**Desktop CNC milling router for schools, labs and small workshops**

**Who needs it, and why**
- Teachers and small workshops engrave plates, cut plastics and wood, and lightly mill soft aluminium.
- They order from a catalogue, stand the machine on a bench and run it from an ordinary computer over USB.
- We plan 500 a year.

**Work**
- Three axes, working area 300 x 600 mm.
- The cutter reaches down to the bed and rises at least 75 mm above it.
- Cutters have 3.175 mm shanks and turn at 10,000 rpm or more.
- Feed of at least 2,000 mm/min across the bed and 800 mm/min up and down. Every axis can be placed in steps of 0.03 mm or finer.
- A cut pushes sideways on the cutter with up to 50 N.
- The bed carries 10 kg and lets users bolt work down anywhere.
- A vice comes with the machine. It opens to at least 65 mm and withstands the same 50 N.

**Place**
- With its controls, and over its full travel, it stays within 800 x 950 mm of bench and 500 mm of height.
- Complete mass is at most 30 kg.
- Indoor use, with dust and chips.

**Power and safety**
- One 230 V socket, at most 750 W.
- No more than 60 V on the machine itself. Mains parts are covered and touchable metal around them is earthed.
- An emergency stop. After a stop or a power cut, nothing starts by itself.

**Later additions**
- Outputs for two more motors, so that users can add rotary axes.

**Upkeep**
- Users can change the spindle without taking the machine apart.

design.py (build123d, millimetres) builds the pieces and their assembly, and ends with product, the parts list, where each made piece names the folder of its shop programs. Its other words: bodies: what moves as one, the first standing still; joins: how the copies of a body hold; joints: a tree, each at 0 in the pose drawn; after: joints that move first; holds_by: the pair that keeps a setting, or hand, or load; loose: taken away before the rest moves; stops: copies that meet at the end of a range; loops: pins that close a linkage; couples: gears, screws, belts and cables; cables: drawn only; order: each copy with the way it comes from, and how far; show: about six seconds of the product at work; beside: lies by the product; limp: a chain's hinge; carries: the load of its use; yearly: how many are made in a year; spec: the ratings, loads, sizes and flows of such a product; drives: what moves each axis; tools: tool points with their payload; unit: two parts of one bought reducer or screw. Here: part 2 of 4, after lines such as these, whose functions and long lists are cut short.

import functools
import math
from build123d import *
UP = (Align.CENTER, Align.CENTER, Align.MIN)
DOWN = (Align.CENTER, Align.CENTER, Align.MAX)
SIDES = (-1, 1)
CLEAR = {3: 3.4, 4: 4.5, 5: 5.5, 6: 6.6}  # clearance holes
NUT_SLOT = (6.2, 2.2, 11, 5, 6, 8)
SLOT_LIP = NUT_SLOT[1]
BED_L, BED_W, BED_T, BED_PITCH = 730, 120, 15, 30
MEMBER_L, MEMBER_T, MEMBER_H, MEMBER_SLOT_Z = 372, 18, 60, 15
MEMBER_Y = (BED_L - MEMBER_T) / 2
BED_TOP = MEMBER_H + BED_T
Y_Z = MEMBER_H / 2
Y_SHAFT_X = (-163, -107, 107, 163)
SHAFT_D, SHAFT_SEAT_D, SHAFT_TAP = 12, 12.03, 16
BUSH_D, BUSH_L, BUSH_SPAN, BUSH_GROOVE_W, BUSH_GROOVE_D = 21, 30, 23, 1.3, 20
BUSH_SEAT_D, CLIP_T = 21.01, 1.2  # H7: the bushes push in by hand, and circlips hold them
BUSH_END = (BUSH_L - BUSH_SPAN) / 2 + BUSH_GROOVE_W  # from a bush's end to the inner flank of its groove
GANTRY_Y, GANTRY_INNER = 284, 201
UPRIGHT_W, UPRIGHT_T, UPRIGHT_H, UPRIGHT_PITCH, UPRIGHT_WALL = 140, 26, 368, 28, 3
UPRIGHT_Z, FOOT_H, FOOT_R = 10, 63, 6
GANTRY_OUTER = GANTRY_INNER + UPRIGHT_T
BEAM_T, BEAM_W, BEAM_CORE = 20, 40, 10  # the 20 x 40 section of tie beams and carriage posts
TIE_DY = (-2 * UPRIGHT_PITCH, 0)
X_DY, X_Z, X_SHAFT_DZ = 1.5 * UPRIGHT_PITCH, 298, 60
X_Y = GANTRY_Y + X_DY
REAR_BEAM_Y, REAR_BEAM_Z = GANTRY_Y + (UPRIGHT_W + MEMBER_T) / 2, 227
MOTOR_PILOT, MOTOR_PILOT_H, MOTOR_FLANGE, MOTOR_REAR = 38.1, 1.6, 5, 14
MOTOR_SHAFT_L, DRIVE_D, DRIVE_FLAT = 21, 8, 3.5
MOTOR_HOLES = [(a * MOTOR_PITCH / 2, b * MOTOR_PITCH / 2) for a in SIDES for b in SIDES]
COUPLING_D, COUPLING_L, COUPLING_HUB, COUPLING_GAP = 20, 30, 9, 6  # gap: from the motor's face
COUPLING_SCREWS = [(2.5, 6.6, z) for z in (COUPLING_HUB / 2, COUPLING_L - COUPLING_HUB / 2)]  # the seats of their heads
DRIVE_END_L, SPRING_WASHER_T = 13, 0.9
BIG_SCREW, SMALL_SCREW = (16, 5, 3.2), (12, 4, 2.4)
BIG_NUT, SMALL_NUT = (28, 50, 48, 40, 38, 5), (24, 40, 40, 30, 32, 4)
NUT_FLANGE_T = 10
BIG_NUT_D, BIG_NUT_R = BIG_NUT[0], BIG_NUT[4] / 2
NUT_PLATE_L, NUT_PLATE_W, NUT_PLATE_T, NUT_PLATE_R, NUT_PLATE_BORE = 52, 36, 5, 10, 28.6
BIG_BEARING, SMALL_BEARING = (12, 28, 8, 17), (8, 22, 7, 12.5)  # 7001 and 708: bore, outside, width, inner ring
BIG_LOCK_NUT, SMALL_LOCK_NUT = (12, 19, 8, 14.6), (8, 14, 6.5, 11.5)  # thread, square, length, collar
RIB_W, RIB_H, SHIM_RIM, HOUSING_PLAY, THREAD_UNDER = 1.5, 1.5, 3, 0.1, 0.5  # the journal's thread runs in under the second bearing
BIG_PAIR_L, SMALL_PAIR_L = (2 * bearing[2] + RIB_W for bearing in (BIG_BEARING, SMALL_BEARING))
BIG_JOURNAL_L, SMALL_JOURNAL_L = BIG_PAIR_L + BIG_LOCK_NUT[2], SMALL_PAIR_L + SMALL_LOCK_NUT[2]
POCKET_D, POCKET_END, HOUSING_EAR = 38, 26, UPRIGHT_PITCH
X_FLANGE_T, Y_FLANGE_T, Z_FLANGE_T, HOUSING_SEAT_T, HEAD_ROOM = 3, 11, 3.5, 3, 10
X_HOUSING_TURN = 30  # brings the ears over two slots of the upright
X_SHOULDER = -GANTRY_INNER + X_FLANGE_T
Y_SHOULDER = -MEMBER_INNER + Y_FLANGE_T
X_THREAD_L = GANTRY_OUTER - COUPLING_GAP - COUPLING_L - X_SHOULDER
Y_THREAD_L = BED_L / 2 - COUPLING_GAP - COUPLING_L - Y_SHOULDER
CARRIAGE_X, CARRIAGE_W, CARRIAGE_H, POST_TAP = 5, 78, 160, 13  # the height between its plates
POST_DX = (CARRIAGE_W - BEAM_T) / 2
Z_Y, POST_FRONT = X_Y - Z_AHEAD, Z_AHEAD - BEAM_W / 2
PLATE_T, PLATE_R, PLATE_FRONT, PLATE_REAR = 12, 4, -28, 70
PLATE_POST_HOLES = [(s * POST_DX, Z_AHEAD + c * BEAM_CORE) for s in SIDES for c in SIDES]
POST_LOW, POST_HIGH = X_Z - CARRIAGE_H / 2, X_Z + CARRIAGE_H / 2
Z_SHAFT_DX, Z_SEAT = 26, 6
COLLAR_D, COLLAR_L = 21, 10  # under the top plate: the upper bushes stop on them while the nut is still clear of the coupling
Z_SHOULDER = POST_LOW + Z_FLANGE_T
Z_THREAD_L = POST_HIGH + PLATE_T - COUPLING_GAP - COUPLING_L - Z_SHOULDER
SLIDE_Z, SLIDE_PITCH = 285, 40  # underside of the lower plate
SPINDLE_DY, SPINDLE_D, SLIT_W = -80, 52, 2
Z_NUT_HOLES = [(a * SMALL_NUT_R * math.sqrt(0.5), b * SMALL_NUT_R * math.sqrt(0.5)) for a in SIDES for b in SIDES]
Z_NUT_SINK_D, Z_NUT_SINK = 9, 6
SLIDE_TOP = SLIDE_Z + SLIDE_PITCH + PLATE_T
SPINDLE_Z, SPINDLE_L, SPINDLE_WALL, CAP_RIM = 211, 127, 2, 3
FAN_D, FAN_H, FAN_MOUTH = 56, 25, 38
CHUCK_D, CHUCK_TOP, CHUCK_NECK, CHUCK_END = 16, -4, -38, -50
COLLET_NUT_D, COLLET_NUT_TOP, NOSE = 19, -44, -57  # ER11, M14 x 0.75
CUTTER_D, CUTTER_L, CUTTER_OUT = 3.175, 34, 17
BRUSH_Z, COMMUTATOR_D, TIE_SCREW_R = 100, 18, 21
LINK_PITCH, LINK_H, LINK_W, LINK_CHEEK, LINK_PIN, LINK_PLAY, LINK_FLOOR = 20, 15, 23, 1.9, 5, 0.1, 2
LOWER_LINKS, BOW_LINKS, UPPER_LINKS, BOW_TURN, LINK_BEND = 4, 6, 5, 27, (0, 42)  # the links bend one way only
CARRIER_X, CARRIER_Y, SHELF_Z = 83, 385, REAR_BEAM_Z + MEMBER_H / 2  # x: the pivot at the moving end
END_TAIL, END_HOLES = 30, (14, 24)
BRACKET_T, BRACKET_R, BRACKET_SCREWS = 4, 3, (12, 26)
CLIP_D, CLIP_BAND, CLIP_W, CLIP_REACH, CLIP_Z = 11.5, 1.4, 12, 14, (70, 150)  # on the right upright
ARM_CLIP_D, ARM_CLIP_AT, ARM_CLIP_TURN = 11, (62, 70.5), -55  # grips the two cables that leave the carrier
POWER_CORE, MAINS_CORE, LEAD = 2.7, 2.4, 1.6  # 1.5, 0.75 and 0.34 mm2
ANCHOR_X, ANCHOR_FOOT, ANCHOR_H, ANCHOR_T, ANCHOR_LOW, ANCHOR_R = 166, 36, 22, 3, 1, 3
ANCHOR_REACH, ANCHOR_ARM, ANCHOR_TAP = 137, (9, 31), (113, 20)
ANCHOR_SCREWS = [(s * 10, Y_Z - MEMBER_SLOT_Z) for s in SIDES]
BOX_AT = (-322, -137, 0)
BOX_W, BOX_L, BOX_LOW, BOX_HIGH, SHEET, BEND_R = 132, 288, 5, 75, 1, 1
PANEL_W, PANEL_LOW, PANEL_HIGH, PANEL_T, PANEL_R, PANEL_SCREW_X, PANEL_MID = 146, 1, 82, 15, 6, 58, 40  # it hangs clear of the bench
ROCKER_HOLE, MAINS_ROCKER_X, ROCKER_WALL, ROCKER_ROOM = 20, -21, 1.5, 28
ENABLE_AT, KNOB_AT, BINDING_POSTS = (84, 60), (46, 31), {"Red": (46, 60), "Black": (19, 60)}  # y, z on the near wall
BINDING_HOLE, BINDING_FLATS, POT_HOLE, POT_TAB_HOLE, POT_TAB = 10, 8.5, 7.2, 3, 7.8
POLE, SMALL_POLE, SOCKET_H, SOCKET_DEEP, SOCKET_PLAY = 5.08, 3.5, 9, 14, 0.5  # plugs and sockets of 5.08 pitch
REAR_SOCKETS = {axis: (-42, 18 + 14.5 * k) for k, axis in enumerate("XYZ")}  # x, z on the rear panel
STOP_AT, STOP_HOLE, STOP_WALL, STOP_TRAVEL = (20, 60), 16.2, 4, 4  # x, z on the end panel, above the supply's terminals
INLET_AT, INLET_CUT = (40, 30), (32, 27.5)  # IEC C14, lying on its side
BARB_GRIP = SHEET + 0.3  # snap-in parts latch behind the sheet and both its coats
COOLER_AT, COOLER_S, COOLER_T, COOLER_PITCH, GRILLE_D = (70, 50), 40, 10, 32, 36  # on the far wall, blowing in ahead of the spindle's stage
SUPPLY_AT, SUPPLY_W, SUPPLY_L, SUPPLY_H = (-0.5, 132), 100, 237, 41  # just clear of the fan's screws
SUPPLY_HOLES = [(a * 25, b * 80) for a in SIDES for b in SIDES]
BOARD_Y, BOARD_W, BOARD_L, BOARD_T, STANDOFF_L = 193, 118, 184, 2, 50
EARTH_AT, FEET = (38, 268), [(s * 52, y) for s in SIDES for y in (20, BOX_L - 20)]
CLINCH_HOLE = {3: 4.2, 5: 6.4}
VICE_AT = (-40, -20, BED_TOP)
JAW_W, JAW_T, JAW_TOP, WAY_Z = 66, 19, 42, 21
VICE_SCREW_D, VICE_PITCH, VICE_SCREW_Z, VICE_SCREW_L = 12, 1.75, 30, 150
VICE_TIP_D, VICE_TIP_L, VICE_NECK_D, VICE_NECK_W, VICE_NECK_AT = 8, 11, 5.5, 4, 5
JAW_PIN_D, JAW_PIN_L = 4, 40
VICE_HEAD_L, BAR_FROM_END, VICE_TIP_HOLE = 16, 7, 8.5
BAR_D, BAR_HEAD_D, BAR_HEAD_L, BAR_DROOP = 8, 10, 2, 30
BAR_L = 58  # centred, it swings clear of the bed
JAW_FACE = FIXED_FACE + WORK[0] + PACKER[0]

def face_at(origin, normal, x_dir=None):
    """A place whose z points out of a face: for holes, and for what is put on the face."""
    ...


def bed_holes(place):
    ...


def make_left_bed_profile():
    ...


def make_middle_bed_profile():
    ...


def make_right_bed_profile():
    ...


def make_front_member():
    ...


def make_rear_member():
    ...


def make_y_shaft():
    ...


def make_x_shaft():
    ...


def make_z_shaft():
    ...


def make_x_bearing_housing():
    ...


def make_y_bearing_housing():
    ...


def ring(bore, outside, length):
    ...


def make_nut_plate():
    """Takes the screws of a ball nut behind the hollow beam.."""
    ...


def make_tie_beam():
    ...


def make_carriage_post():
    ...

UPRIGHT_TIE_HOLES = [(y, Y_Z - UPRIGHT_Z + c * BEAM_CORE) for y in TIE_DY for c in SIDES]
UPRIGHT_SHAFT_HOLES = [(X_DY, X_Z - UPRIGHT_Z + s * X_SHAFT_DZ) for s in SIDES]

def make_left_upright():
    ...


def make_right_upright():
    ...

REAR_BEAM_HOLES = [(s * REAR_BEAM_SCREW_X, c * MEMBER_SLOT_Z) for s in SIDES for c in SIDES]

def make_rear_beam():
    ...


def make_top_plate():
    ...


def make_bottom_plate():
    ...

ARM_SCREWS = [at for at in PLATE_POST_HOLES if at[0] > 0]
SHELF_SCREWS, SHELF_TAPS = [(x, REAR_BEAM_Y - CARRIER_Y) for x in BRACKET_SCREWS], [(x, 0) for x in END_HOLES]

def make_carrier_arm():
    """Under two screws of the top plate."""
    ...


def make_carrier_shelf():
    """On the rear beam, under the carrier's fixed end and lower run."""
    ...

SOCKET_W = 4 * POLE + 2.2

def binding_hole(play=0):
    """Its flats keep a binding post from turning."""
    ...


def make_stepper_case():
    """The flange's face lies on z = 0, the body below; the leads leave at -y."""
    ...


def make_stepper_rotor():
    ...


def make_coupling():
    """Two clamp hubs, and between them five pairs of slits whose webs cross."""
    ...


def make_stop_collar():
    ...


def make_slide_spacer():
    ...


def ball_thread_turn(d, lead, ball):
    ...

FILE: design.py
def ball_screw(size, length, bearing, journal_l, shown=True):
    """The thrust shoulder lies on z = 0, the thread above it, the drive end on top."""
    d, lead, ball = size
    turns = int((length - 1) // lead)
    faces = ball_thread_turn(*size).faces()
    ends = faces.filter_by(Plane.XY).sort_by(Axis.Z)
    start = (length - turns * lead) / 2
    with BuildPart() as screw:
        with Locations((0, 0, length)):
            Cylinder(DRIVE_D / 2 - 0.01, DRIVE_END_L, align=UP)
        Cylinder(bearing[0] / 2, journal_l, align=DOWN)
        Cylinder(bearing[0] / 2 + 0.003, bearing[2], align=DOWN)  # ground k5 for the first bearing; the second is pushed on
        Cylinder(d / 2 - 0.6, length, align=UP)
        chamfer([screw.edges().sort_by(Axis.Z)[k] for k in (0, -1)], 0.5)
        with Locations((0, 0, start)):
            Cylinder(d / 2, turns * lead, align=UP, mode=Mode.SUBTRACT if shown else Mode.ADD)
            if shown:
                flanks = [Pos(0, 0, k * lead) * face for k in range(turns) for face in faces if face not in ends]
                add(Solid(Shell([ends[0], *flanks, Pos(0, 0, (turns - 1) * lead) * ends[-1]])))
    return screw.part


def make_x_ball_screw():
    return ball_screw(BIG_SCREW, X_THREAD_L, BIG_BEARING, BIG_JOURNAL_L)


def make_y_ball_screw():
    return ball_screw(BIG_SCREW, Y_THREAD_L, BIG_BEARING, BIG_JOURNAL_L, shown=False)


def make_z_ball_screw():
    return ball_screw(SMALL_SCREW, Z_THREAD_L, SMALL_BEARING, SMALL_JOURNAL_L)


def ball_nut(screw_d, body_d, length, flange_d, flats, circle, screw, port):
    """The flange's outer face lies on z = 0, the body above. port: the angle and radius of the grease port's mouth."""
    with BuildPart() as nut:
        Cylinder(flange_d / 2, NUT_FLANGE_T, align=UP)
        Box(flange_d, flats, NUT_FLANGE_T, align=UP, mode=Mode.INTERSECT)
        with Locations(*[(circle / 2 * math.cos(math.radians(a)), circle / 2 * math.sin(math.radians(a))) for a in (0, 45, 135, 180, 225, 315)]):
            Hole(CLEAR[screw] / 2)
        Cylinder(body_d / 2 - 0.02, length, align=UP)
        chamfer(nut.edges().sort_by(Axis.Z)[-1], 0.8)
        Hole(screw_d / 2 + 0.2)
        with Locations((0, 0, 0), (0, 0, length)):  # the wipers lie a little inside
            Cylinder(screw_d / 2 + 3, 2, mode=Mode.SUBTRACT)
        with Locations(Rot(0, 0, port[0]) * face_at((port[1], 0, NUT_FLANGE_T / 2), (1, 0, 0))):
            Hole(2.5, 5)  # grease port
    return nut.part


def make_big_ball_nut():
    return ball_nut(BIG_SCREW[0], *BIG_NUT, (90, BIG_NUT[3] / 2))


def make_small_ball_nut():
    return ball_nut(SMALL_SCREW[0], *SMALL_NUT, (157.5, SMALL_NUT[2] / 2))  # it looks forward between the plates, past the spindle


def make_ball_bush():
    """One end lies on z = 0."""
    with BuildPart() as bush:
        Cylinder(BUSH_D / 2, BUSH_L, align=UP)
        chamfer(bush.edges().filter_by(GeomType.CIRCLE), 0.42)
        with Locations(*[(0, 0, (BUSH_L + s * (BUSH_SPAN - BUSH_GROOVE_W)) / 2) for s in SIDES]):
            Cylinder(BUSH_D, BUSH_GROOVE_W, mode=Mode.SUBTRACT)
            Cylinder(BUSH_GROOVE_D / 2, BUSH_GROOVE_W)
        with Locations((0, 0, 0), (0, 0, BUSH_L)):  # the seals lie a little inside
            Hole(8.7, 0.63)
        Hole(SHAFT_D / 2 + 0.02)
    return bush.part


def make_bush_circlip():
    with BuildPart() as clip:
        with BuildSketch():
            with Locations((0, 0.5)):
                Circle(BUSH_GROOVE_D / 2 + 2.1)
            with Locations((0, -BUSH_GROOVE_D / 2)):
                RectangleRounded(11.6, 7, 1.5)
            Circle(BUSH_GROOVE_D / 2, mode=Mode.SUBTRACT)
            Rectangle(3.6, BUSH_GROOVE_D, align=(Align.CENTER, Align.MAX), mode=Mode.SUBTRACT)
            with Locations(*[(s * 3.8, -BUSH_GROOVE_D / 2 - 1.4) for s in SIDES]):
                Circle(1, mode=Mode.SUBTRACT)
        extrude(amount=CLIP_T)
    return clip.part


def make_lock_nut(d, square, length, collar):
    """The collar bears on the inner ring at z = 0."""
    with BuildPart() as nut:
        with BuildSketch(Plane.XY.offset(1.5)):
            Rectangle(square, square)
            Circle(0.62 * square, mode=Mode.INTERSECT)
        extrude(amount=length - 1.5)
        Cylinder(collar / 2, 1.5, align=UP)
        Hole(d / 2)
        with Locations(face_at((square / 2, 0, (length + 1.5) / 2), (1, 0, 0))):
            Hole(1, 1.5)
    return nut.part


def make_inner_ring(bore, outside, width, inner):
    return ring(bore, inner, width)


def make_outer_ring(bore, outside, width, inner):
    """With balls, cage and shields."""
    with BuildPart() as outer:
        add(ring(inner + 0.1, outside, width))
        with Locations((0, 0, 0), (0, 0, width)):
            Cylinder(outside / 2 - 1.7, 0.6, mode=Mode.SUBTRACT)
    return outer.part


def make_shim(bore, outside, width, inner):
    return ring(bore, bore + 2 * SHIM_RIM, RIB_W)


# ---------------------------------------------------------------- bought: spindle motor

SPINDLE_BORE = SPINDLE_D - 2 * SPINDLE_WALL
SPINDLE_BEARINGS = (CAP_RIM, SPINDLE_L - CAP_RIM - SMALL_BEARING[2])
TIE_SCREWS = [(0, s * TIE_SCREW_R) for s in SIDES]


def make_spindle_shell():
    with BuildPart() as shell:
        with Locations((0, 0, CAP_RIM)):
            add(ring(SPINDLE_BORE, SPINDLE_D, SPINDLE_L - 2 * CAP_RIM))
    return shell.part


def make_spindle_cap():
    with BuildPart() as cap:
        Cylinder(SPINDLE_D / 2, CAP_RIM, align=UP)
        fillet(cap.edges().sort_by(Axis.Z)[0], 2)
        with Locations((0, 0, CAP_RIM)):
            add(ring(SPINDLE_BORE - 3, SPINDLE_BORE, 4))
            add(ring(SMALL_BEARING[1], SMALL_BEARING[1] + 6, SMALL_BEARING[2]))
        Hole(7)
        with Locations(*TIE_SCREWS):
            CounterBoreHole(1.5, 2.8, 0.1)
        with PolarLocations(18, 4, 45):
            Hole(3)  # cooling air
    return cap.part


def make_spindle_tie_screw():
    with BuildPart() as screw:
        Cylinder(1.5, SPINDLE_L, align=UP)
        with Locations((0, 0, SPINDLE_L)):
            Cylinder(2.7, 0.8, align=UP)
    return screw.part


def make_spindle_magnet():
    with BuildPart() as magnet:
        with BuildSketch(Plane.XZ):
            with Locations((18.5, 22)):
                Rectangle(SPINDLE_BORE / 2 - 18.5, 58, align=(Align.MIN, Align.MIN))
        revolve(axis=Axis.Z, revolution_arc=130)
    return magnet.part


def make_spindle_brush():
    """Holder, spring and carbon, pointing at the commutator along -x."""
    with BuildPart() as brush:
        with Locations((0, 0, BRUSH_Z)):
            Box(SPINDLE_D, 5, 8, align=(Align.MIN, Align.CENTER, Align.CENTER))
        with Locations((COMMUTATOR_D / 2 + 2, 0, BRUSH_Z)):
            Box(SPINDLE_D, 9, 12, align=(Align.MIN, Align.CENTER, Align.CENTER))
        Cylinder(SPINDLE_BORE / 2, SPINDLE_L, align=UP, mode=Mode.INTERSECT)
        Hole(COMMUTATOR_D / 2 + 0.02, SPINDLE_L)
    return brush.part


def make_spindle_armature():
    """Shaft and slotted core."""
    with BuildPart() as armature:
        with Locations((0, 0, -22)):
            Cylinder(SMALL_BEARING[0] / 2, SPINDLE_L + FAN_H + 20, align=UP)
        with BuildSketch(Plane.XY.offset(24)):
            Circle(18)
            with PolarLocations(18, 12):
                Rectangle(6, 2, mode=Mode.SUBTRACT)
        extrude(amount=54)
    return armature.part


def make_spindle_winding():
    with BuildPart() as winding:
        add(ring(SMALL_BEARING[0], 31, 11))
        fillet(winding.edges().filter_by(GeomType.CIRCLE).group_by(SortBy.RADIUS)[-1].sort_by(Axis.Z)[-1], 8)
    return winding.part


def make_spindle_commutator():
    with BuildPart() as commutator:
        add(ring(SMALL_BEARING[0], COMMUTATOR_D, 20))
        with PolarLocations(COMMUTATOR_D / 2, 12, 15):
            Box(2, 0.6, 20, align=UP, mode=Mode.SUBTRACT)
    return commutator.part


def make_spindle_fan():
    with BuildPart() as fan:
        Cylinder(FAN_D / 2, FAN_H, align=UP)
        fillet(fan.edges().sort_by(Axis.Z)[-1], 2)
        Cylinder(FAN_D / 2 - 1.5, FAN_H - 1.5, align=UP, mode=Mode.SUBTRACT)
        Hole(FAN_MOUTH / 2)
        with Locations((0, 0, 2)):
            Cylinder(7, FAN_H - 5, align=UP)
            for k in range(4):
                Box(FAN_D - 2, 1.5, FAN_H - 6, align=UP, rotation=(0, 0, 45 * k))
        Hole(SMALL_BEARING[0] / 2)
    return fan.part


COLLET_TOP, COLLET_NOSE = NOSE + 18, NOSE + 4  # ER11: 11.5 across, 18 long, 8 degrees a side


def make_collet_chuck():
    with BuildPart() as chuck:
        with Locations((0, 0, CHUCK_TOP)):
            Cylinder(CHUCK_D / 2, CHUCK_TOP - CHUCK_NECK, align=DOWN)
            Cylinder(7, CHUCK_TOP - CHUCK_END, align=DOWN)
            Hole(SMALL_BEARING[0] / 2, 18)
        with Locations(*[(0, s * 11.5, CHUCK_NECK + 9) for s in SIDES]):
            Box(CHUCK_D, 10, 10, mode=Mode.SUBTRACT)  # spanner flats
        with Locations(*[face_at((0, -CHUCK_D / 2, z), (0, -1, 0)) for z in (CHUCK_TOP - 5, CHUCK_TOP - 13)]):
            Hole(1.5, 1.5)  # the sockets of its set screws
        with Locations((0, 0, COLLET_NOSE)):
            Cone(5.75, 3.8, COLLET_TOP - COLLET_NOSE, align=UP, mode=Mode.SUBTRACT)
            Cylinder(3.5, 26, align=UP, mode=Mode.SUBTRACT)
    return chuck.part


def make_collet():
    with BuildPart() as collet:
        with Locations((0, 0, COLLET_NOSE)):
            Cone(5.75, 3.8, COLLET_TOP - COLLET_NOSE, align=UP)
            Cone(3.6, 5.75, COLLET_NOSE - NOSE, align=DOWN)
        Hole(CUTTER_D / 2, -NOSE)
        with Locations((0, 0, NOSE)):
            for k in range(3):
                Box(12, 0.3, 14, align=UP, rotation=(0, 0, 60 * k), mode=Mode.SUBTRACT)
    return collet.part


def make_collet_nut():
    with BuildPart() as nut:
        with Locations((0, 0, COLLET_NUT_TOP)):
            Cylinder(COLLET_NUT_D / 2, 5, align=DOWN)
        with BuildSketch(Plane.XY.offset(NOSE)):
            RegularPolygon(8.5, 6, major_radius=False)
            Circle(COLLET_NUT_D / 2 - 0.1, mode=Mode.INTERSECT)
        extrude(amount=COLLET_NUT_TOP - NOSE - 5)
        with Locations((0, 0, COLLET_NOSE)):
            Cylinder(7, COLLET_NUT_TOP - COLLET_NOSE, align=UP, mode=Mode.SUBTRACT)
            Cone(3.6, 5.75, COLLET_NOSE - NOSE, align=DOWN, mode=Mode.SUBTRACT)
    return nut.part


def make_cutter():
    """A V-point engraving cutter, split to its axis; its tip lies on z = 0."""
    with BuildPart() as cutter:
        Cone(0.1, CUTTER_D / 2, 5.5, align=UP)
        with Locations((0, 0, 5.5)):
            Cylinder(CUTTER_D / 2, CUTTER_L - 5.5, align=UP)
        Box(CUTTER_D, CUTTER_D, 8, align=(Align.CENTER, Align.MAX, Align.MIN), mode=Mode.SUBTRACT)
    return cutter.part


# ---------------------------------------------------------------- bought: fasteners

KEY = {2.5: 2, 3: 2.5, 4: 3, 5: 4, 6: 5}
HEAD = {2.5: 4.5, 3: 5.5, 4: 7, 5: 8.5, 6: 10}
SLOT_NUT_L, SLOT_NUT_T, SLOT_NUT_RIB, WASHER_T, THICK_WASHER_T = 12, 4.2, 1.6, 1.6, 3


@functools.cache
def make_cap_screw(d, length):
    with BuildPart() as screw:
        Cylinder(HEAD[d] / 2, d, align=UP)
        Cylinder(d / 2, length, align=DOWN)
        chamfer([screw.edges().sort_by(Axis.Z)[k] for k in (0, -1)], d / 12)
        with BuildSketch(Plane.XY.offset(d)):
            RegularPolygon(KEY[d] / 2, 6, major_radius=False)
        extrude(amount=-0.55 * d, mode=Mode.SUBTRACT)
    return screw.part


@functools.cache
def make_set_screw(d, length):
    with BuildPart() as screw:
        Cylinder(d / 2, length, align=DOWN)
        chamfer(screw.edges().sort_by(Axis.Z)[0], 0.12 * d)
        with BuildSketch():
            RegularPolygon(d / 4, 6, major_radius=False)
        extrude(amount=-0.39 * min(length, d + 1), mode=Mode.SUBTRACT)
    return screw.part


@functools.cache
def make_pan_screw(d, length):
    across, high = {3: (5.6, 2.4), 4: (8, 3.1)}[d]
    with BuildPart() as screw:
        Cylinder(across / 2, high, align=UP)
        fillet(screw.edges().sort_by(Axis.Z)[-1], high / 2)
        Cylinder(d / 2, length, align=DOWN)
        with Locations((0, 0, high)):
            for angle in (0, 90):
                Box(d, 0.25 * d, high, rotation=(0, 0, angle), mode=Mode.SUBTRACT)
    return screw.part


@functools.cache
def make_hex_nut(d, flats, high):
    with BuildPart() as nut:
        with BuildSketch():
            RegularPolygon(flats / 2, 6, major_radius=False)
            Circle(d / 2, mode=Mode.SUBTRACT)
        extrude(amount=high)
    return nut.part


def make_spring_pin():
    with BuildPart() as pin:
        Cylinder(JAW_PIN_D / 2, JAW_PIN_L, align=DOWN)
        chamfer(pin.edges().filter_by(GeomType.CIRCLE), 0.75, 0.4)
        Hole(JAW_PIN_D / 2 - 0.8)
        Box(0.48, JAW_PIN_D, JAW_PIN_L, align=(Align.CENTER, Align.MAX, Align.MAX), mode=Mode.SUBTRACT)
    return pin.part


def make_washer():
    return ring(6.4, 12, WASHER_T)


def make_thick_washer():
    return ring(6.4, 17, THICK_WASHER_T)


def make_spring_washer():
    with BuildPart() as washer:
        add(ring(4.6, 7.6, SPRING_WASHER_T))
        with Locations(Location((3.8, 0, SPRING_WASHER_T / 2), (30, 0, 0))):
            Box(3.8, 0.28, 4 * SPRING_WASHER_T, mode=Mode.SUBTRACT)
    return washer.part


@functools.cache
def make_nylon_nut(d):
    flats, steel, high = {3: (5.5, 2.4, 4), 5: (8, 4.7, 6.2)}[d]
    with BuildPart() as nut:
        add(make_hex_nut(d, flats, steel))
        Cylinder(flats / 2 - 0.2, high, align=UP)
        fillet(nut.edges().filter_by(GeomType.CIRCLE).sort_by(Axis.Z)[-1], 0.5)
        Hole(d / 2)
    return nut.part


@functools.cache
def make_slot_nut(d):
    """Slides along x; z = 0 is the extrusion's face."""
    with BuildPart() as nut:
        with BuildSketch(Plane.YZ):
            half = [(2.9, SLOT_NUT_RIB - SLOT_LIP), (2.9, -SLOT_LIP), (5.2, -SLOT_LIP), (5.2, -SLOT_LIP - 2.6), (3.6, -SLOT_LIP - SLOT_NUT_T)]
            Polygon(*[(-u, v) for u, v in half], *half[::-1], align=None)
        extrude(amount=SLOT_NUT_L / 2, both=True)
        Hole(d / 2)
        with Locations((SLOT_NUT_L / 2 - 1.5, 0, 1.3 - NUT_SLOT[5])):
            Sphere(1.3)  # the sprung ball, which keeps it where it is put
    return nut.part


@functools.cache
def make_clinch_nut(d):
    across, high = {3: (6.3, 1.5), 5: (8.7, 2)}[d]
    with BuildPart() as nut:
        Cylinder(across / 2, high, align=UP)
        Cylinder(CLINCH_HOLE[d] / 2, 0.9, align=DOWN)
        Hole(d / 2)
    return nut.part


def make_standoff():
    with BuildPart() as standoff:
        Cylinder(3.25, STANDOFF_L, align=UP)
        chamfer(standoff.edges().filter_by(GeomType.CIRCLE), 0.44)
        with BuildSketch():
            RegularPolygon(2.75, 6, major_radius=False, rotation=30)
        extrude(amount=STANDOFF_L, mode=Mode.INTERSECT)
        with Locations((0, 0, 0), (0, 0, STANDOFF_L)):
            Hole(1.5, 8)
    return standoff.part


def make_foot():
    with BuildPart() as foot:
        Cone(7, 8, BOX_LOW, align=DOWN)
    return foot.part


LUG_T, LUG_L, LUG_BARREL, TOOTHED_T, SLEEVE_L = 0.75, 17, 3.3, {3: 0.4, 4: 0.5}, 8


def make_earth_lug():
    """The wire leaves along +x; the barrel is crimped on its copper, the sleeve on its insulation."""
    with BuildPart() as lug:
        with BuildSketch():
            Circle(4)
            Rectangle(8, 2.8, align=(Align.MIN, Align.CENTER))
            Circle(2.15, mode=Mode.SUBTRACT)
        extrude(amount=LUG_T)
        with Locations(face_at((LUG_L, 0, (LUG_BARREL + 1) / 2), (1, 0, 0))):
            Cylinder((LUG_BARREL + 1) / 2, 10, align=DOWN)
            CounterBoreHole(LUG_BARREL / 2 - LUG_T, MAINS_CORE / 2 + 0.1, 6, 10)
    return lug.part


@functools.cache
def make_toothed_washer(d):
    with BuildPart() as washer:
        with BuildSketch():
            Circle(d)
            Circle(d / 2 + 0.15, mode=Mode.SUBTRACT)
            with PolarLocations(d, 8):
                Rectangle(0.45 * d, 0.3 * d, mode=Mode.SUBTRACT)
        extrude(amount=TOOTHED_T[d])
    return washer.part


def make_receptacle(wide, thick, deep):
    """Fully insulated, for a tab whose end lies on z = 0; the wire leaves along -z."""
    with BuildPart() as sleeve:
        with BuildSketch(Plane.XY.offset(-SLEEVE_L)):
            RectangleRounded(wide + 2.6, thick + 3.6, 1.5)
        extrude(amount=SLEEVE_L + deep - 0.1)
        Box(wide, thick - 0.06, deep, align=UP, mode=Mode.SUBTRACT)  # the sprung contact
        with Locations(face_at((0, 0, -SLEEVE_L), (0, 0, -1))):
            Hole(MAINS_CORE / 2 + 0.1, 5)
    return sleeve.part


def make_cable_clip(d):
    """The screw's axis is z; the cables run along y."""
    with BuildPart() as clip:
        with BuildSketch(Plane.XZ):
            with Locations((CLIP_REACH, d / 2 + CLIP_BAND)):
                Circle(d / 2 + CLIP_BAND)
            with Locations((-CLIP_W / 2, 0)):
                Rectangle(CLIP_REACH + CLIP_W / 2, 2 * CLIP_BAND, align=(Align.MIN, Align.MIN))
            with Locations((CLIP_REACH, d / 2 + CLIP_BAND)):
                Circle(d / 2, mode=Mode.SUBTRACT)
        extrude(amount=CLIP_W / 2, both=True)
        fillet(clip.edges().filter_by(Axis.Z).group_by(Axis.X)[0], 4)
        Hole(2.65)
    return clip.part


def make_carrier_link(eyes=True, pins=True):
    """Eyes in the outer cheeks at x = 0, pins on the inner ones a pitch on. An end link has a floor in place of either."""
    outer, inner = LINK_W / 2 - LINK_CHEEK, LINK_W / 2 - 2 * LINK_CHEEK - LINK_PLAY
    back = 1 if eyes else -1  # the way of an end link's tail, from its pivot
    pivot = 0 if eyes else LINK_PITCH
    with BuildPart() as link:
        for there, y, x, way in ((eyes, outer, 0, 1), (pins, inner, LINK_PITCH, -1)):
            reach = LINK_PITCH - LINK_H / 2 - 1 if eyes and pins else END_TAIL
            for s in SIDES if there else ():
                with BuildSketch(Plane.XZ.offset(s * y)):
                    with Locations((x, 0)):
                        Circle(LINK_H / 2)
                        with Locations((way * reach / 2, 0)):
                            Rectangle(reach, LINK_H)
                    Circle(LINK_PIN / 2 + LINK_PLAY / 2, mode=Mode.SUBTRACT if way > 0 else Mode.PRIVATE)
                extrude(amount=s * LINK_CHEEK)
        if pins:
            with Locations(*[face_at((LINK_PITCH, s * LINK_W / 2, 0), (0, s, 0)) for s in SIDES]):
                Cylinder(LINK_PIN / 2, LINK_CHEEK + LINK_PLAY, align=DOWN)
        if eyes and pins:
            with Locations(*[(LINK_PITCH / 2, 0, s * (LINK_H - LINK_FLOOR) / 2) for s in SIDES]):
                Box(3, LINK_W, LINK_FLOOR)  # the cross bars
            with Locations(*[(LINK_PITCH / 2, s * (outer - LINK_PLAY / 2)) for s in SIDES]):
                Box(3, LINK_CHEEK, LINK_H)
        else:
            with Locations((pivot + back * (END_TAIL + LINK_PITCH / 2) / 2, 0, (LINK_H - LINK_FLOOR) / 2)):
                Box(END_TAIL - LINK_PITCH / 2, LINK_W, LINK_FLOOR)
            with Locations(*[(pivot + back * x, 0) for x in END_HOLES]):
                Hole(CLEAR[3] / 2)
    return link.part


def make_lead_connector(poles):
    """Plug and socket, latched together; the leads run along z."""
    with BuildPart() as pair:
        Box(poles * POLE + 2, 8, 12, align=UP)
        Box(poles * POLE + 0.5, 6.5, 9, align=DOWN)
        fillet(pair.edges().filter_by(Axis.Z), 1)
        with Locations((0, 4)):
            Box(4, 3, 13)  # the latch
        with Locations((0, 0, 12), (0, 0, -9)):
            with GridLocations(POLE, 0, poles, 1):
                Box(3.4, 3.4, 3, mode=Mode.SUBTRACT)
    return pair.part


# ---------------------------------------------------------------- bought: electrics. Panel parts: the panel's outside lies on z = 0

SUPPLY_LEDGE, SUPPLY_POLE, MAINS_BLOCK_X, OUTPUT_BLOCK_X = 8, 9.5, 20, -28
BLOCK_Y, BLOCK_T, MAINS_MOUTH_Z, OUTPUT_SCREW_Z = SUPPLY_L / 2 - 9, 13, 13, 19


def make_power_supply():
    """Mains terminals under their cover at -y, output terminals at +y."""
    with BuildPart() as supply:
        Box(SUPPLY_W, SUPPLY_L, SUPPLY_H, align=UP)
        with Locations(*[(0, s * SUPPLY_L / 2, SUPPLY_LEDGE) for s in SIDES]):
            Box(SUPPLY_W, 36, SUPPLY_H, align=UP, mode=Mode.SUBTRACT)
        with Locations((MAINS_BLOCK_X, -BLOCK_Y, SUPPLY_LEDGE)):
            Box(3 * SUPPLY_POLE + 2, BLOCK_T, 14, align=UP)
        with Locations(face_at((MAINS_BLOCK_X, -BLOCK_Y - BLOCK_T / 2, MAINS_MOUTH_Z), (0, -1, 0), (1, 0, 0))):
            with GridLocations(SUPPLY_POLE, 0, 3, 1):
                Box(7, 4, 2, mode=Mode.SUBTRACT)
        with Locations((OUTPUT_BLOCK_X, BLOCK_Y, SUPPLY_LEDGE)):
            Box(4 * SUPPLY_POLE + 2, BLOCK_T, 9, align=UP)
            with GridLocations(SUPPLY_POLE, 0, 4, 1):
                Cylinder(3, OUTPUT_SCREW_Z - SUPPLY_LEDGE, align=UP)
        with Locations((0, 0, SUPPLY_H)):
            with GridLocations(0, 12, 1, 14):
                Box(SUPPLY_W - 20, 4, 2, mode=Mode.SUBTRACT)
        with Locations(*[face_at((x, y, 0), (0, 0, -1)) for x, y in SUPPLY_HOLES]):
            Hole(1.5, 7)
    return supply.part


INLET_PINS, INLET_TAB_END = [(7, 3), (-7, 3), (0, 7)], -32  # live, neutral, earth


def make_mains_inlet():
    w, h = INLET_CUT[::-1]
    with BuildPart() as inlet:
        with BuildSketch():
            RectangleRounded(w + 3.5, h + 4, 2)
        extrude(amount=3)
        with BuildSketch():
            RectangleRounded(w - 0.4, h - 0.4, 2.3)
        extrude(amount=-24)
        with BuildSketch(Plane.XY.offset(3)):
            Polygon((-12.3, -3.3), (12.3, -3.3), (12.3, 8.3), (7.3, 13.3), (-7.3, 13.3), (-12.3, 8.3), align=None)
        extrude(amount=-16.5, mode=Mode.SUBTRACT)
        with Locations(*INLET_PINS):
            Box(2, 4, 14, align=DOWN)
            with Locations((0, 0, INLET_TAB_END)):
                Box(0.8, 4.8, 8.5, align=UP)  # tabs
        with BuildSketch(Plane.XZ):
            for s in SIDES:
                Polygon((s * (w / 2 - 0.5), -BARB_GRIP), (s * (w / 2 + 0.7), -BARB_GRIP), (s * (w / 2 - 0.5), -SHEET - 7), align=None)
        extrude(amount=4, both=True)
        with BuildSketch(Plane.XY.offset(3)):  # the fuse drawer's seam
            with Locations((0, -10.2)):
                Rectangle(24, 8)
                Rectangle(23, 7, mode=Mode.SUBTRACT)
        extrude(amount=-1.5, mode=Mode.SUBTRACT)
    return inlet.part


ROCKER_R, ROCKER_TIP, ROCKER_TAB_END = 8.3, 10, -22
ROCKER_TABS = (-5.5, 0, 5.5)


def make_rocker_body():
    r = ROCKER_HOLE / 2 - 0.15
    with BuildPart() as body:
        Cylinder(11.5, 2, align=UP)
        fillet(body.edges().sort_by(Axis.Z)[-1], 1)
        Cylinder(r, 14, align=DOWN)
        with BuildSketch(Plane.XZ):  # the sprung wings
            for s in SIDES:
                Polygon((s * (r - 1), -0.8), (s * r, -0.8), (s * (r + 0.9), -3), (s * (r - 0.2), -13), (s * (r - 1), -13), align=None)
        extrude(amount=2.5, both=True)
        Sphere(ROCKER_R + 0.2, mode=Mode.SUBTRACT)
        with Locations(*[(0, y, ROCKER_TAB_END) for y in ROCKER_TABS]):
            Box(4.8, 0.8, 8.5, align=UP)
    return body.part


def make_rocker():
    """Drawn off."""
    with BuildPart() as rocker:
        with Locations(Rot(ROCKER_TIP, 0, 0)):
            Sphere(ROCKER_R)
            with Locations((0, 0, -ROCKER_R / 2)):
                Box(2 * ROCKER_R, 2 * ROCKER_R, ROCKER_R, align=DOWN, mode=Mode.SUBTRACT)
            for s, side in zip(SIDES, (Align.MAX, Align.MIN)):
                with Locations(Location((0, 0, 1.8), (s * ROCKER_TIP, 0, 0))):
                    Box(3 * ROCKER_R, 3 * ROCKER_R, 2 * ROCKER_R, align=(Align.CENTER, side, Align.MIN), mode=Mode.SUBTRACT)
    return rocker.part


STOP_COLLAR, STOP_THREAD, STOP_SPIGOT, STOP_DEEP, STOP_TAB = (20, 5), 9.5, (13, 6), 28, (2.8, 0.5, 6)
STOP_TABS = [(a * 4.4, b * 6.7) for a in SIDES for b in SIDES]  # the mains contact's, then the interlock's


def make_stop_body():
    with BuildPart() as body:
        Cylinder(STOP_COLLAR[0] / 2, STOP_COLLAR[1], align=UP)
        fillet(body.edges().sort_by(Axis.Z)[-1], 1.2)
        Cylinder(8, STOP_THREAD, align=DOWN)  # M16 x 1
        with Locations((0, 0, -STOP_THREAD)):
            Cylinder(STOP_SPIGOT[0] / 2 - 0.6, 2, align=DOWN)  # the groove that the contact block latches in
        with Locations((0, 0, -STOP_THREAD - 2)):
            Cylinder(STOP_SPIGOT[0] / 2, STOP_SPIGOT[1] - 2, align=DOWN)
        with Locations((0, 0, STOP_COLLAR[1])):
            Hole(6.55, STOP_TRAVEL + 8)
    return body.part


def make_stop_head():
    with BuildPart() as head:
        with Locations((0, 0, 13)):
            Cylinder(15, 14, align=UP)
        fillet(head.edges().sort_by(Axis.Z)[-1], 7)
        fillet(head.edges().sort_by(Axis.Z)[0], 1.5)
        with Locations((0, 0, STOP_COLLAR[1] - 8)):
            Cylinder(6.5, 17, align=UP)
    return head.part


def make_stop_nut():
    with BuildPart() as nut:
        add(ring(16, STOP_COLLAR[0], 4))
        with PolarLocations(STOP_COLLAR[0] / 2, 12):
            Hole(0.8)
    return nut.part


def make_stop_contacts():
    """Two contacts, each in a chamber of its own."""
    d, long = STOP_SPIGOT
    with BuildPart() as contacts:
        with BuildSketch(Plane.XY.offset(-STOP_THREAD)):
            RectangleRounded(STOP_COLLAR[0], STOP_COLLAR[0], 2)
            Circle(d / 2 + 0.05, mode=Mode.SUBTRACT)
        extrude(amount=-long)
        with BuildSketch(Plane.XZ):
            for s in SIDES:
                Polygon((s * (d / 2 + 0.3), -STOP_THREAD), (s * (d / 2 - 0.5), -STOP_THREAD - 1.95), (s * (d / 2 + 0.3), -STOP_THREAD - 1.95), align=None)
        extrude(amount=1, both=True)
        with Locations(*[(x, 0, -STOP_DEEP) for x, y in STOP_TABS[::2]]):
            Box(8.5, 17.8, STOP_DEEP - STOP_THREAD - long, align=UP)
        with Locations(*[(x, y, -STOP_DEEP) for x, y in STOP_TABS]):
            Box(*STOP_TAB, align=DOWN)
    return contacts.part


BINDING_D, BINDING_COLLAR, BINDING_TOP, BINDING_STUD, BINDING_WASHER, BINDING_WIRE = 16, 4, 19, 16, 2.5, 1.5  # wire: the bare end that the cap clamps


def make_binding_collar():
    with BuildPart() as collar:
        Cylinder(BINDING_D / 2, BINDING_COLLAR, align=UP)
        chamfer(collar.edges().sort_by(Axis.Z)[-1], 0.5)
        extrude(binding_hole(0.4), -0.9 * SHEET)
        Hole(2.5)
    return collar.part


def make_binding_stud():
    """M7 in front, bored for a 4 mm plug and across for a wire; M5 behind, with a solder cup."""
    with BuildPart() as stud:
        with Locations((0, 0, BINDING_COLLAR)):
            Cylinder(3.5, BINDING_TOP - BINDING_COLLAR - 1, align=UP)
            Cylinder(2.5, BINDING_COLLAR + BINDING_STUD, align=DOWN)
        with Locations((0, 0, BINDING_TOP - 1)):
            Hole(2, 11)
        with Locations(face_at((0, 0, BINDING_COLLAR + 1.2), (0, 1, 0))):
            Hole(1)
        with Locations(face_at((0, 0, -BINDING_STUD), (0, 0, -1))):
            Hole(1, 4)
    return stud.part


def make_binding_cap():
    with BuildPart() as cap:
        with BuildSketch(Plane.XY.offset(BINDING_COLLAR + BINDING_WIRE)):
            Circle(BINDING_D / 2)
            with PolarLocations(BINDING_D / 2 + 0.6, 10):
                Circle(1.4, mode=Mode.SUBTRACT)
        extrude(amount=BINDING_TOP - BINDING_COLLAR - BINDING_WIRE)
        with Locations((0, 0, BINDING_TOP)):
            CounterBoreHole(3.5, 4, 1)
    return cap.part


def make_pot_body():
    with BuildPart() as body:
        with Locations((0, 0, -SHEET)):
            Cylinder(8.25, 8.5, align=DOWN)
            Cylinder(3.5, 7, align=UP)
            with Locations((POT_TAB, 0, 0.5)):
                Box(0.9, 2.4, 2)
            with Locations(*[(x, -8.75, -3.5) for x in (-5, 0, 5)]):
                Box(2.2, 17.5, 0.5)
            with Locations((0, 0, 7)):
                Hole(3.05, 8.5)
    return body.part


def make_pot_shaft():
    with BuildPart() as shaft:
        with Locations((0, 0, -SHEET - 1.5)):
            Cylinder(3, 18.5, align=UP)
        with Locations((0, 6.5, 12)):
            Box(10, 10, 8, mode=Mode.SUBTRACT)
    return shaft.part


def make_knob():
    with BuildPart() as knob:
        with Locations((0, 0, 2)):
            Cylinder(10.5, 17, align=UP)
            chamfer(knob.edges().sort_by(Axis.Z)[-1], 0.8)
            Cylinder(7, 6, align=UP, mode=Mode.SUBTRACT)
        with BuildSketch():
            Circle(3)
            with Locations((0, 4.5)):
                Rectangle(6, 6, mode=Mode.SUBTRACT)
        extrude(amount=16, mode=Mode.SUBTRACT)
        with Locations((0, 10.5, 2)):
            Box(1, 1, 17, align=UP, mode=Mode.SUBTRACT)  # the pointer
    return knob.part


def make_socket():
    """A keyed feed-through socket that snaps into the wall; screw terminals behind."""
    with BuildPart() as socket:
        Box(SOCKET_W + 2, SOCKET_H + 2, 0.8, align=UP)
        Box(SOCKET_W, SOCKET_H, SOCKET_DEEP, align=DOWN)
        with BuildSketch(Plane.XZ):
            for s in SIDES:
                Polygon((s * (SOCKET_W / 2 - 0.3), -BARB_GRIP), (s * (SOCKET_W / 2 + 0.85), -BARB_GRIP), (s * (SOCKET_W / 2 - 0.3), -7), align=None)
        extrude(amount=2, both=True)
        extrude(Plane.XY.offset(0.8) * plug_nose(), -8.8, mode=Mode.SUBTRACT)
        with Locations((0, 0, -8)):
            with GridLocations(POLE, 0, 4, 1):
                Box(1, 1, 7, align=UP)
    return socket.part


def plug_nose():
    with BuildSketch() as nose:
        with Locations((0, 1.5)):
            Rectangle(4 * POLE, 3.6)
        with GridLocations(POLE, 0, 4, 1):
            with Locations((0, -0.6)):
                Circle(2.3)
    return nose.sketch


PLUG_END = (0, 1.5, 10.8)  # where the cable leaves

def make_plug():
    with BuildPart() as plug:
        extrude(Plane.XY.offset(0.8) * plug_nose(), -8.8)
        with Locations(PLUG_END):
            Box(4 * POLE, 13, 10, align=DOWN)
        with GridLocations(POLE, 0, 4, 1):
            with Locations((0, 0, -8)):
                Box(1, 0.94, 7, align=UP, mode=Mode.SUBTRACT)  # the sprung contacts grip pins of 1 x 1
            with Locations(face_at((0, 8, 5), (0, 1, 0))):
                Hole(1.8, 2)
    return plug.part


def make_cooler_frame():
    with BuildPart() as frame:
        with BuildSketch():
            RectangleRounded(COOLER_S, COOLER_S, 3.4)
            Circle(18.7, mode=Mode.SUBTRACT)
            with GridLocations(COOLER_PITCH, COOLER_PITCH, 2, 2):
                Circle(1.75, mode=Mode.SUBTRACT)
        extrude(amount=COOLER_T)
        Cylinder(10.5, 2, align=UP)
        Cylinder(3, 8, align=UP)
        with PolarLocations(14.5, 3):
            Box(9.5, 3, 2, align=UP)
    return frame.part


def make_cooler_rotor():
    with BuildPart() as rotor:
        with Locations((0, 0, 6)):
            with PolarLocations(13.5, 7):
                Box(9, 8.5, 0.8, rotation=(40, 0, 0))
            Cylinder(18.1, 7, mode=Mode.INTERSECT)
            Cylinder(10.5, 7)
        Cylinder(3.05, 8, align=UP, mode=Mode.SUBTRACT)
    return rotor.part


# ---------------------------------------------------------------- places

FLIP = Rot(180, 0, 0)
X_AXIS = face_at((X_SHOULDER, X_Y, X_Z), (1, 0, 0), (0, 0, 1))  # on the thrust shoulders, looking at the motors
Y_AXIS = face_at((0, Y_SHOULDER, Y_Z), (0, 1, 0), (0, 0, 1))
Z_AXIS = face_at((CARRIAGE_X, Z_Y, Z_SHOULDER), (0, 0, 1), (0, -1, 0))
COUPLINGS = [axis * Pos(0, 0, length) for axis, length in ((X_AXIS, X_THREAD_L), (Y_AXIS, Y_THREAD_L), (Z_AXIS, Z_THREAD_L))]
MOTORS = [at * Pos(0, 0, COUPLING_L + COUPLING_GAP) * FLIP for at in COUPLINGS]
MOTOR_LEADS = (180, 180, -90)  # turns each case so that its leads leave at the rear, the right and the rear
*THRUST, Z_THRUST = (axis * FLIP for axis in (X_AXIS, Y_AXIS, Z_AXIS))  # looking along the journals
HOUSINGS = [at * Rot(0, 0, turn) for at, turn in zip(THRUST, (X_HOUSING_TURN, 90))]
BIG_PAIR, SMALL_PAIR = ((Pos(), Pos(0, 0, length) * FLIP) for length in (BIG_PAIR_L, SMALL_PAIR_L))
MOTOR_SCREW_SEAT = Pos(0, 0, -MOTOR_FLANGE - SPRING_WASHER_T)
X_NUT = face_at((CARRIAGE_X - CARRIAGE_W / 2 - NUT_FLANGE_T, X_Y, X_Z), (1, 0, 0), (0, 0, 1))
Y_NUT = face_at((0, GANTRY_Y - BEAM_T / 2, Y_Z), (0, -1, 0), (-1, 0, 0))  # its grease port looks down, and is reached with the machine tipped up
Z_NUT = face_at((CARRIAGE_X, Z_Y, SLIDE_Z + SLIDE_PITCH), (0, 0, -1), (0, 1, 0))
BIG_NUT_SEATS = [X_NUT * FLIP, Y_NUT * Pos(0, 0, NUT_FLANGE_T)]  # the faces under the screw heads
ON_Z = Pos(CARRIAGE_X, Z_Y)
SPINDLE = Pos(CARRIAGE_X, Z_Y + SPINDLE_DY, SPINDLE_Z)
TIES = [face_at((0, GANTRY_Y + dy, Y_Z), (1, 0, 0), (0, 1, 0)) for dy in TIE_DY]
POSTS = [Pos(CARRIAGE_X + s * POST_DX, X_Y, X_Z) for s in SIDES]
Y_BUSHES = [face_at((x, GANTRY_Y + dy, Y_Z), (0, 1, 0), (0, 0, 1)) for dy in TIE_DY for x in Y_SHAFT_X]
X_BUSHES = [face_at((CARRIAGE_X + s * POST_DX, X_Y, X_Z + c * X_SHAFT_DZ), (1, 0, 0), (0, -1, 0)) for s in SIDES for c in SIDES]
Z_BUSHES = [face_at((CARRIAGE_X + s * Z_SHAFT_DX, Z_Y, z + way * (BUSH_END - BUSH_L / 2)), (0, 0, way), (-way, 0, 0)) for z, way in ((SLIDE_Z, -1), (SLIDE_TOP, 1)) for s in SIDES]
BUSH_SEAT, CLIP_SEAT = Pos(0, 0, -BUSH_L / 2), Pos(0, 0, BUSH_L / 2 - BUSH_END)
COLLARS = [ON_Z * Pos(s * Z_SHAFT_DX, 0, POST_HIGH - COLLAR_L) * Rot(0, 0, -90) for s in SIDES]
ARM = ON_Z * Pos(0, 0, POST_HIGH + PLATE_T)
ARM_CLIP = ARM * Pos(*ARM_CLIP_AT, BRACKET_T) * Rot(0, 0, ARM_CLIP_TURN)
CLIPS = [face_at((GANTRY_OUTER, GANTRY_Y + 2 * UPRIGHT_PITCH, z), (1, 0, 0), (0, 1, 0)) for z in CLIP_Z]
ANCHOR = Pos(ANCHOR_X, BED_L / 2)
ANCHOR_SEATS = [ANCHOR * face_at((x, 0, z), (0, 1, 0), (1, 0, 0)) for x, z in ANCHOR_SCREWS]
ANCHOR_CLIP = ANCHOR * Pos(*ANCHOR_TAP, ANCHOR_LOW + ANCHOR_T)
BED_SCREWS = [(place * BED_W + x, y) for end in SIDES for place in (-1, 0, 1) for x, y in bed_holes(place) if y * end > 0]
BOX = Pos(*BOX_AT)
VICE = Pos(*VICE_AT)
JAW = VICE * Pos(JAW_FACE, 0, WAY_Z)
VICE_SCREW = VICE * face_at((JAW_FACE + JAW_T - VICE_TIP_L, 0, VICE_SCREW_Z), (1, 0, 0), (0, -1, 0)) * Rot(0, 0, BAR_DROOP)
BAR_OUT = BAR_L / 2 - BAR_HEAD_L - VICE_SCREW_D / 2
BAR = VICE_SCREW * face_at((BAR_OUT, 0, VICE_SCREW_L - BAR_FROM_END), (1, 0, 0))


def carrier_links():
    """From the fixed end link to the moving one; the upper run leans by what the bow is lower than the arm."""
    low, high = SHELF_Z + BRACKET_T + LINK_H / 2, ARM.position.Z - LINK_H / 2
    bow = [180 - BOW_TURN * (k + 0.5) for k in range(BOW_LINKS)]
    left = (high - low) / LINK_PITCH - sum(math.sin(math.radians(angle)) for angle in bow)
    headings = [180] * (LOWER_LINKS + 1) + bow + [math.degrees(math.asin(left / UPPER_LINKS))] * UPPER_LINKS + [0]
    places = [Pos(CARRIER_X, CARRIER_Y, high)]
    for angle in headings[-2::-1]:
        places.insert(0, Pos(places[0].position) * Rot(0, -angle, 0) * Pos(-LINK_PITCH, 0))
    return places, [a - b for a, b in zip(headings, headings[1:])]


LINKS, LINK_TURNS = carrier_links()
LINK_COUNT = len(LINKS) - 2
SHELF = Pos(LINKS[1].position.X, CARRIER_Y, SHELF_Z)
SPINDLE_CONNECTOR = ON_Z * face_at((63, -30, 354), (-0.3, 0, 1), (1, -1, 0.3))
X_CONNECTOR = face_at((GANTRY_OUTER + 44, 268, 196), (0, -1, -0.3), (0, -0.3, 1))


def near_wall(at):
    return BOX * face_at((-BOX_W / 2, *at), (-1, 0, 0), (0, -1, 0))


def rear_wall(at):
    return BOX * face_at((at[0], BOX_L, at[1]), (0, 1, 0), (-1, 0, 0))


MAINS_ROCKER = BOX * face_at((MAINS_ROCKER_X, -PANEL_T, PANEL_MID), (0, -1, 0), (1, 0, 0))
INLET = rear_wall(INLET_AT) * Rot(0, 0, 90)
COOLER = BOX * face_at((BOX_W / 2 - SHEET, *COOLER_AT), (-1, 0, 0), (0, -1, 0))
COOLER_HOLES = [Pos(a * COOLER_PITCH / 2, b * COOLER_PITCH / 2) for a in SIDES for b in SIDES]
REAR_PLUGS = {axis: rear_wall(at) for axis, at in REAR_SOCKETS.items()}
STOP = BOX * face_at((STOP_AT[0], -PANEL_T, STOP_AT[1]), (0, -1, 0), (0, 0, 1))  # the interlock's contact above the mains contact
BINDINGS = {colour: near_wall(at) for colour, at in BINDING_POSTS.items()}
FLOOR = BOX * Pos(0, 0, BOX_LOW + SHEET)
EARTH_LUGS = [FLOOR * Pos(*EARTH_AT, k * LUG_T) * Rot(0, 0, turn) for k, turn in enumerate((-5, -50))]  # from the inlet, and on to the supply
MAINS_TAB_ENDS = [*[INLET * Pos(x, y, INLET_TAB_END) * Rot(0, 0, 90) for x, y in INLET_PINS], *[MAINS_ROCKER * Pos(0, y, ROCKER_TAB_END) for y in ROCKER_TABS]]
STOP_TAB_ENDS = [STOP * Pos(x, y, -STOP_DEEP - STOP_TAB[2]) for x, y in STOP_TABS]

if __name__ == "__main__":
    y_shaft, x_shaft, z_shaft, tie_beam, post = make_y_shaft(), make_x_shaft(), make_z_shaft(), make_tie_beam(), make_carriage_post()
    case, rotor, coupling, big_nut, nut_plate = make_stepper_case(), make_stepper_rotor(), make_coupling(), make_big_ball_nut(), make_nut_plate()
    bush, clip, washer, spring_washer, lock_nut = make_ball_bush(), make_bush_circlip(), make_washer(), make_spring_washer(), make_lock_nut(*BIG_LOCK_NUT)
    big_inner, small_inner, small_outer = make_inner_ring(*BIG_BEARING), make_inner_ring(*SMALL_BEARING), make_outer_ring(*SMALL_BEARING)
    big_outer, big_shim, collar, spacer = make_outer_ring(*BIG_BEARING), make_shim(*BIG_BEARING), make_stop_collar(), make_slide_spacer()
    cap, magnet, brush, winding, tie_screw = make_spindle_cap(), make_spindle_magnet(), make_spindle_brush(), make_spindle_winding(), make_spindle_tie_screw()
    foot, rocker, link, cable_clip, receptacle, thick_washer = make_foot(), make_rocker(), make_carrier_link(), make_cable_clip(CLIP_D), make_receptacle(4.8, 0.8, 7), make_thick_washer()
    rocker_body, socket, plug, lug, small_receptacle = make_rocker_body(), make_socket(), make_plug(), make_earth_lug(), make_receptacle(*STOP_TAB)
    binding_collar, binding_stud, binding_cap, binding_washer = make_binding_collar(), make_binding_stud(), make_binding_cap(), ring(5.1, BINDING_D, BINDING_WASHER)

    assembly = Compound(children=[
        Pos(-BED_W, 0, BED_TOP - BED_T / 2) * make_left_bed_profile(),  # Left bed profile-1
        Pos(0, 0, BED_TOP - BED_T / 2) * make_middle_bed_profile(),  # Middle bed profile-1
        Pos(BED_W, 0, BED_TOP - BED_T / 2) * make_right_bed_profile(),  # Right bed profile-1
        Pos(0, -MEMBER_Y, Y_Z) * make_front_member(),  # Front member-1
        Pos(0, MEMBER_Y, Y_Z) * Rot(0, 0, 180) * make_rear_member(),  # Rear member-1
        *[Pos(x, y, BED_TOP) * make_cap_screw(6, 22) for x, y in BED_SCREWS],  # Bed screw
        *[Pos(x, y, MEMBER_H) * make_slot_nut(6) for x, y in BED_SCREWS],  # Bed slot nut
        *[face_at((x, 0, Y_Z), (0, 1, 0)) * y_shaft for x in Y_SHAFT_X],  # Y shaft
        *[face_at((x, s * BED_L / 2, Y_Z), (0, s, 0)) * make_cap_screw(6, 16) for s in SIDES for x in Y_SHAFT_X],  # Y shaft screw
        X_AXIS * make_x_ball_screw(),  # X ball screw-1
        Y_AXIS * make_y_ball_screw(),  # Y ball screw-1
        Z_AXIS * make_z_ball_screw(),  # Z ball screw-1
        X_NUT * big_nut,  # X ball nut-1
        Y_NUT * big_nut,  # Y ball nut-1
        Z_NUT * make_small_ball_nut(),  # Z ball nut-1
        *[at * Pos(0, 0, -NUT_FLANGE_T - BEAM_T - NUT_PLATE_T) * nut_plate for at in BIG_NUT_SEATS],  # Nut plate
        *[at * Pos(s * BIG_NUT_R, 0) * make_cap_screw(5, 35) for at in BIG_NUT_SEATS for s in SIDES],  # Ball nut screw
        *[ON_Z * Pos(x, y, SLIDE_Z + Z_NUT_SINK) * FLIP * make_cap_screw(4, 40) for x, y in Z_NUT_HOLES],  # Z nut screw
        *[ON_Z * Pos(x, y, SLIDE_Z + PLATE_T) * spacer for x, y in Z_NUT_HOLES],  # Slide spacer
        *[at * Rot(0, 0, turn) * case for at, turn in zip(MOTORS, MOTOR_LEADS)],  # Stepper case
        *[at * rotor for at in MOTORS],  # Stepper rotor
        *[at * coupling for at in COUPLINGS],  # Coupling
        *[at * face_at(seat, (1, 0, 0)) * make_cap_screw(2.5, 8) for at in COUPLINGS for seat in COUPLING_SCREWS],  # Coupling screw
        *[at * Pos(x, y) * MOTOR_SCREW_SEAT * spring_washer for at in MOTORS for x, y in MOTOR_HOLES],  # Motor spring washer
        *[MOTORS[0] * Pos(x, y) * MOTOR_SCREW_SEAT * FLIP * make_cap_screw(4, 35) for x, y in MOTOR_HOLES],  # X motor screw
        *[MOTORS[1] * Pos(x, y) * MOTOR_SCREW_SEAT * FLIP * make_cap_screw(4, 30) for x, y in MOTOR_HOLES],  # Y motor screw
        *[MOTORS[2] * Pos(x, y) * MOTOR_SCREW_SEAT * FLIP * make_cap_screw(4, 20) for x, y in MOTOR_HOLES],  # Z motor screw
        *[at * Pos(x, y, wall) * Rot(0, 0, turn) * make_hex_nut(4, 7, 3.2) for at, wall, turn in zip(MOTORS, (UPRIGHT_T, MEMBER_T), (0, 90)) for x, y in MOTOR_HOLES],  # Motor nut
        HOUSINGS[0] * make_x_bearing_housing(),  # X bearing housing-1
        HOUSINGS[1] * make_y_bearing_housing(),  # Y bearing housing-1
        *[at * end * big_inner for at in THRUST for end in BIG_PAIR],  # Thrust bearing inner ring
        *[at * end * big_outer for at in THRUST for end in BIG_PAIR],  # Thrust bearing outer ring
        *[at * Pos(0, 0, BIG_BEARING[2]) * big_shim for at in THRUST],  # Thrust shim
        *[at * Pos(0, 0, BIG_PAIR_L) * lock_nut for at in THRUST],  # Lock nut
        *[at * Pos(s * HOUSING_EAR, 0, t - HOUSING_SEAT_T) * FLIP * make_cap_screw(5, 10) for at, t in zip(HOUSINGS, (X_FLANGE_T, Y_FLANGE_T)) for s in SIDES],  # Housing screw
        *[at * Pos(s * HOUSING_EAR, 0, t) * Rot(0, 0, -turn) * FLIP * make_slot_nut(5) for at, t, turn in zip(HOUSINGS, (X_FLANGE_T, Y_FLANGE_T), (X_HOUSING_TURN, 0)) for s in SIDES],  # Housing slot nut
        *[at * tie_beam for at in TIES],  # Tie beam
        *[at * BUSH_SEAT * bush for at in Y_BUSHES],  # Y bush
        *[at * turn * CLIP_SEAT * clip for turn in (Rot(), Rot(0, 180, 0)) for at in Y_BUSHES],  # Y bush circlip
        Pos(-GANTRY_INNER - UPRIGHT_T / 2, GANTRY_Y, UPRIGHT_Z) * make_left_upright(),  # Left upright-1
        Pos(GANTRY_INNER + UPRIGHT_T / 2, GANTRY_Y, UPRIGHT_Z) * make_right_upright(),  # Right upright-1
        *[face_at((s * GANTRY_OUTER, GANTRY_Y + y, UPRIGHT_Z + z), (s, 0, 0)) * washer for s in SIDES for y, z in UPRIGHT_TIE_HOLES],  # Tie washer
        *[face_at((s * (GANTRY_OUTER + WASHER_T), GANTRY_Y + y, UPRIGHT_Z + z), (s, 0, 0)) * make_cap_screw(6, 40) for s in SIDES for y, z in UPRIGHT_TIE_HOLES],  # Tie screw
        *[face_at((0, X_Y, X_Z + s * X_SHAFT_DZ), (1, 0, 0)) * x_shaft for s in SIDES],  # X shaft
        *[face_at((s * GANTRY_OUTER, GANTRY_Y + y, UPRIGHT_Z + z), (s, 0, 0)) * make_cap_screw(6, 16) for s in SIDES for y, z in UPRIGHT_SHAFT_HOLES],  # X shaft screw
        Pos(0, REAR_BEAM_Y, REAR_BEAM_Z) * make_rear_beam(),  # Rear beam-1
        *[face_at((x, REAR_BEAM_Y + MEMBER_T / 2, REAR_BEAM_Z + z), (0, 1, 0)) * make_cap_screw(6, 25) for x, z in REAR_BEAM_HOLES],  # Rear beam screw
        *[face_at((x, REAR_BEAM_Y - MEMBER_T / 2, REAR_BEAM_Z + z), (0, 1, 0), (0, 0, 1)) * make_slot_nut(6) for x, z in REAR_BEAM_HOLES],  # Rear beam slot nut
        *[at * post for at in POSTS],  # Carriage post
        *[at * BUSH_SEAT * bush for at in X_BUSHES],  # X bush
        *[at * turn * CLIP_SEAT * clip for turn in (Rot(), Rot(0, 180, 0)) for at in X_BUSHES],  # X bush circlip
        ON_Z * Pos(0, 0, POST_HIGH) * make_top_plate(),  # Top plate-1
        ON_Z * Pos(0, 0, POST_LOW - PLATE_T) * make_bottom_plate(),  # Bottom plate-1
        *[ON_Z * face_at((x, y, X_Z + s * (CARRIAGE_H / 2 + PLATE_T)), (0, 0, s)) * make_cap_screw(6, 22) for s in SIDES for x, y in PLATE_POST_HOLES if s < 0 or (x, y) not in ARM_SCREWS],  # Post screw
        ARM * make_carrier_arm(),  # Carrier arm-1
        *[ARM * Pos(x, y, BRACKET_T) * make_cap_screw(6, 25) for x, y in ARM_SCREWS],  # Arm screw
        SHELF * make_carrier_shelf(),  # Carrier shelf-1
        *[SHELF * Pos(x, y, BRACKET_T) * make_cap_screw(5, 10) for x, y in SHELF_SCREWS],  # Shelf screw
        *[SHELF * Pos(x, y) * make_slot_nut(5) for x, y in SHELF_SCREWS],  # Shelf slot nut
        LINKS[0] * make_carrier_link(eyes=False),  # Carrier fixed end-1
        *[at * link for at in LINKS[1:-1]],  # Carrier link
        LINKS[-1] * make_carrier_link(pins=False),  # Carrier moving end-1
        *[at * Pos(pivot + way * x, 0, LINK_H / 2 - LINK_FLOOR) * FLIP * make_pan_screw(3, 6) for at, pivot, way in ((LINKS[0], LINK_PITCH, -1), (LINKS[-1], 0, 1)) for x in END_HOLES],  # Carrier screw
        *[at * cable_clip for at in (*CLIPS, ANCHOR_CLIP)],  # Cable clip
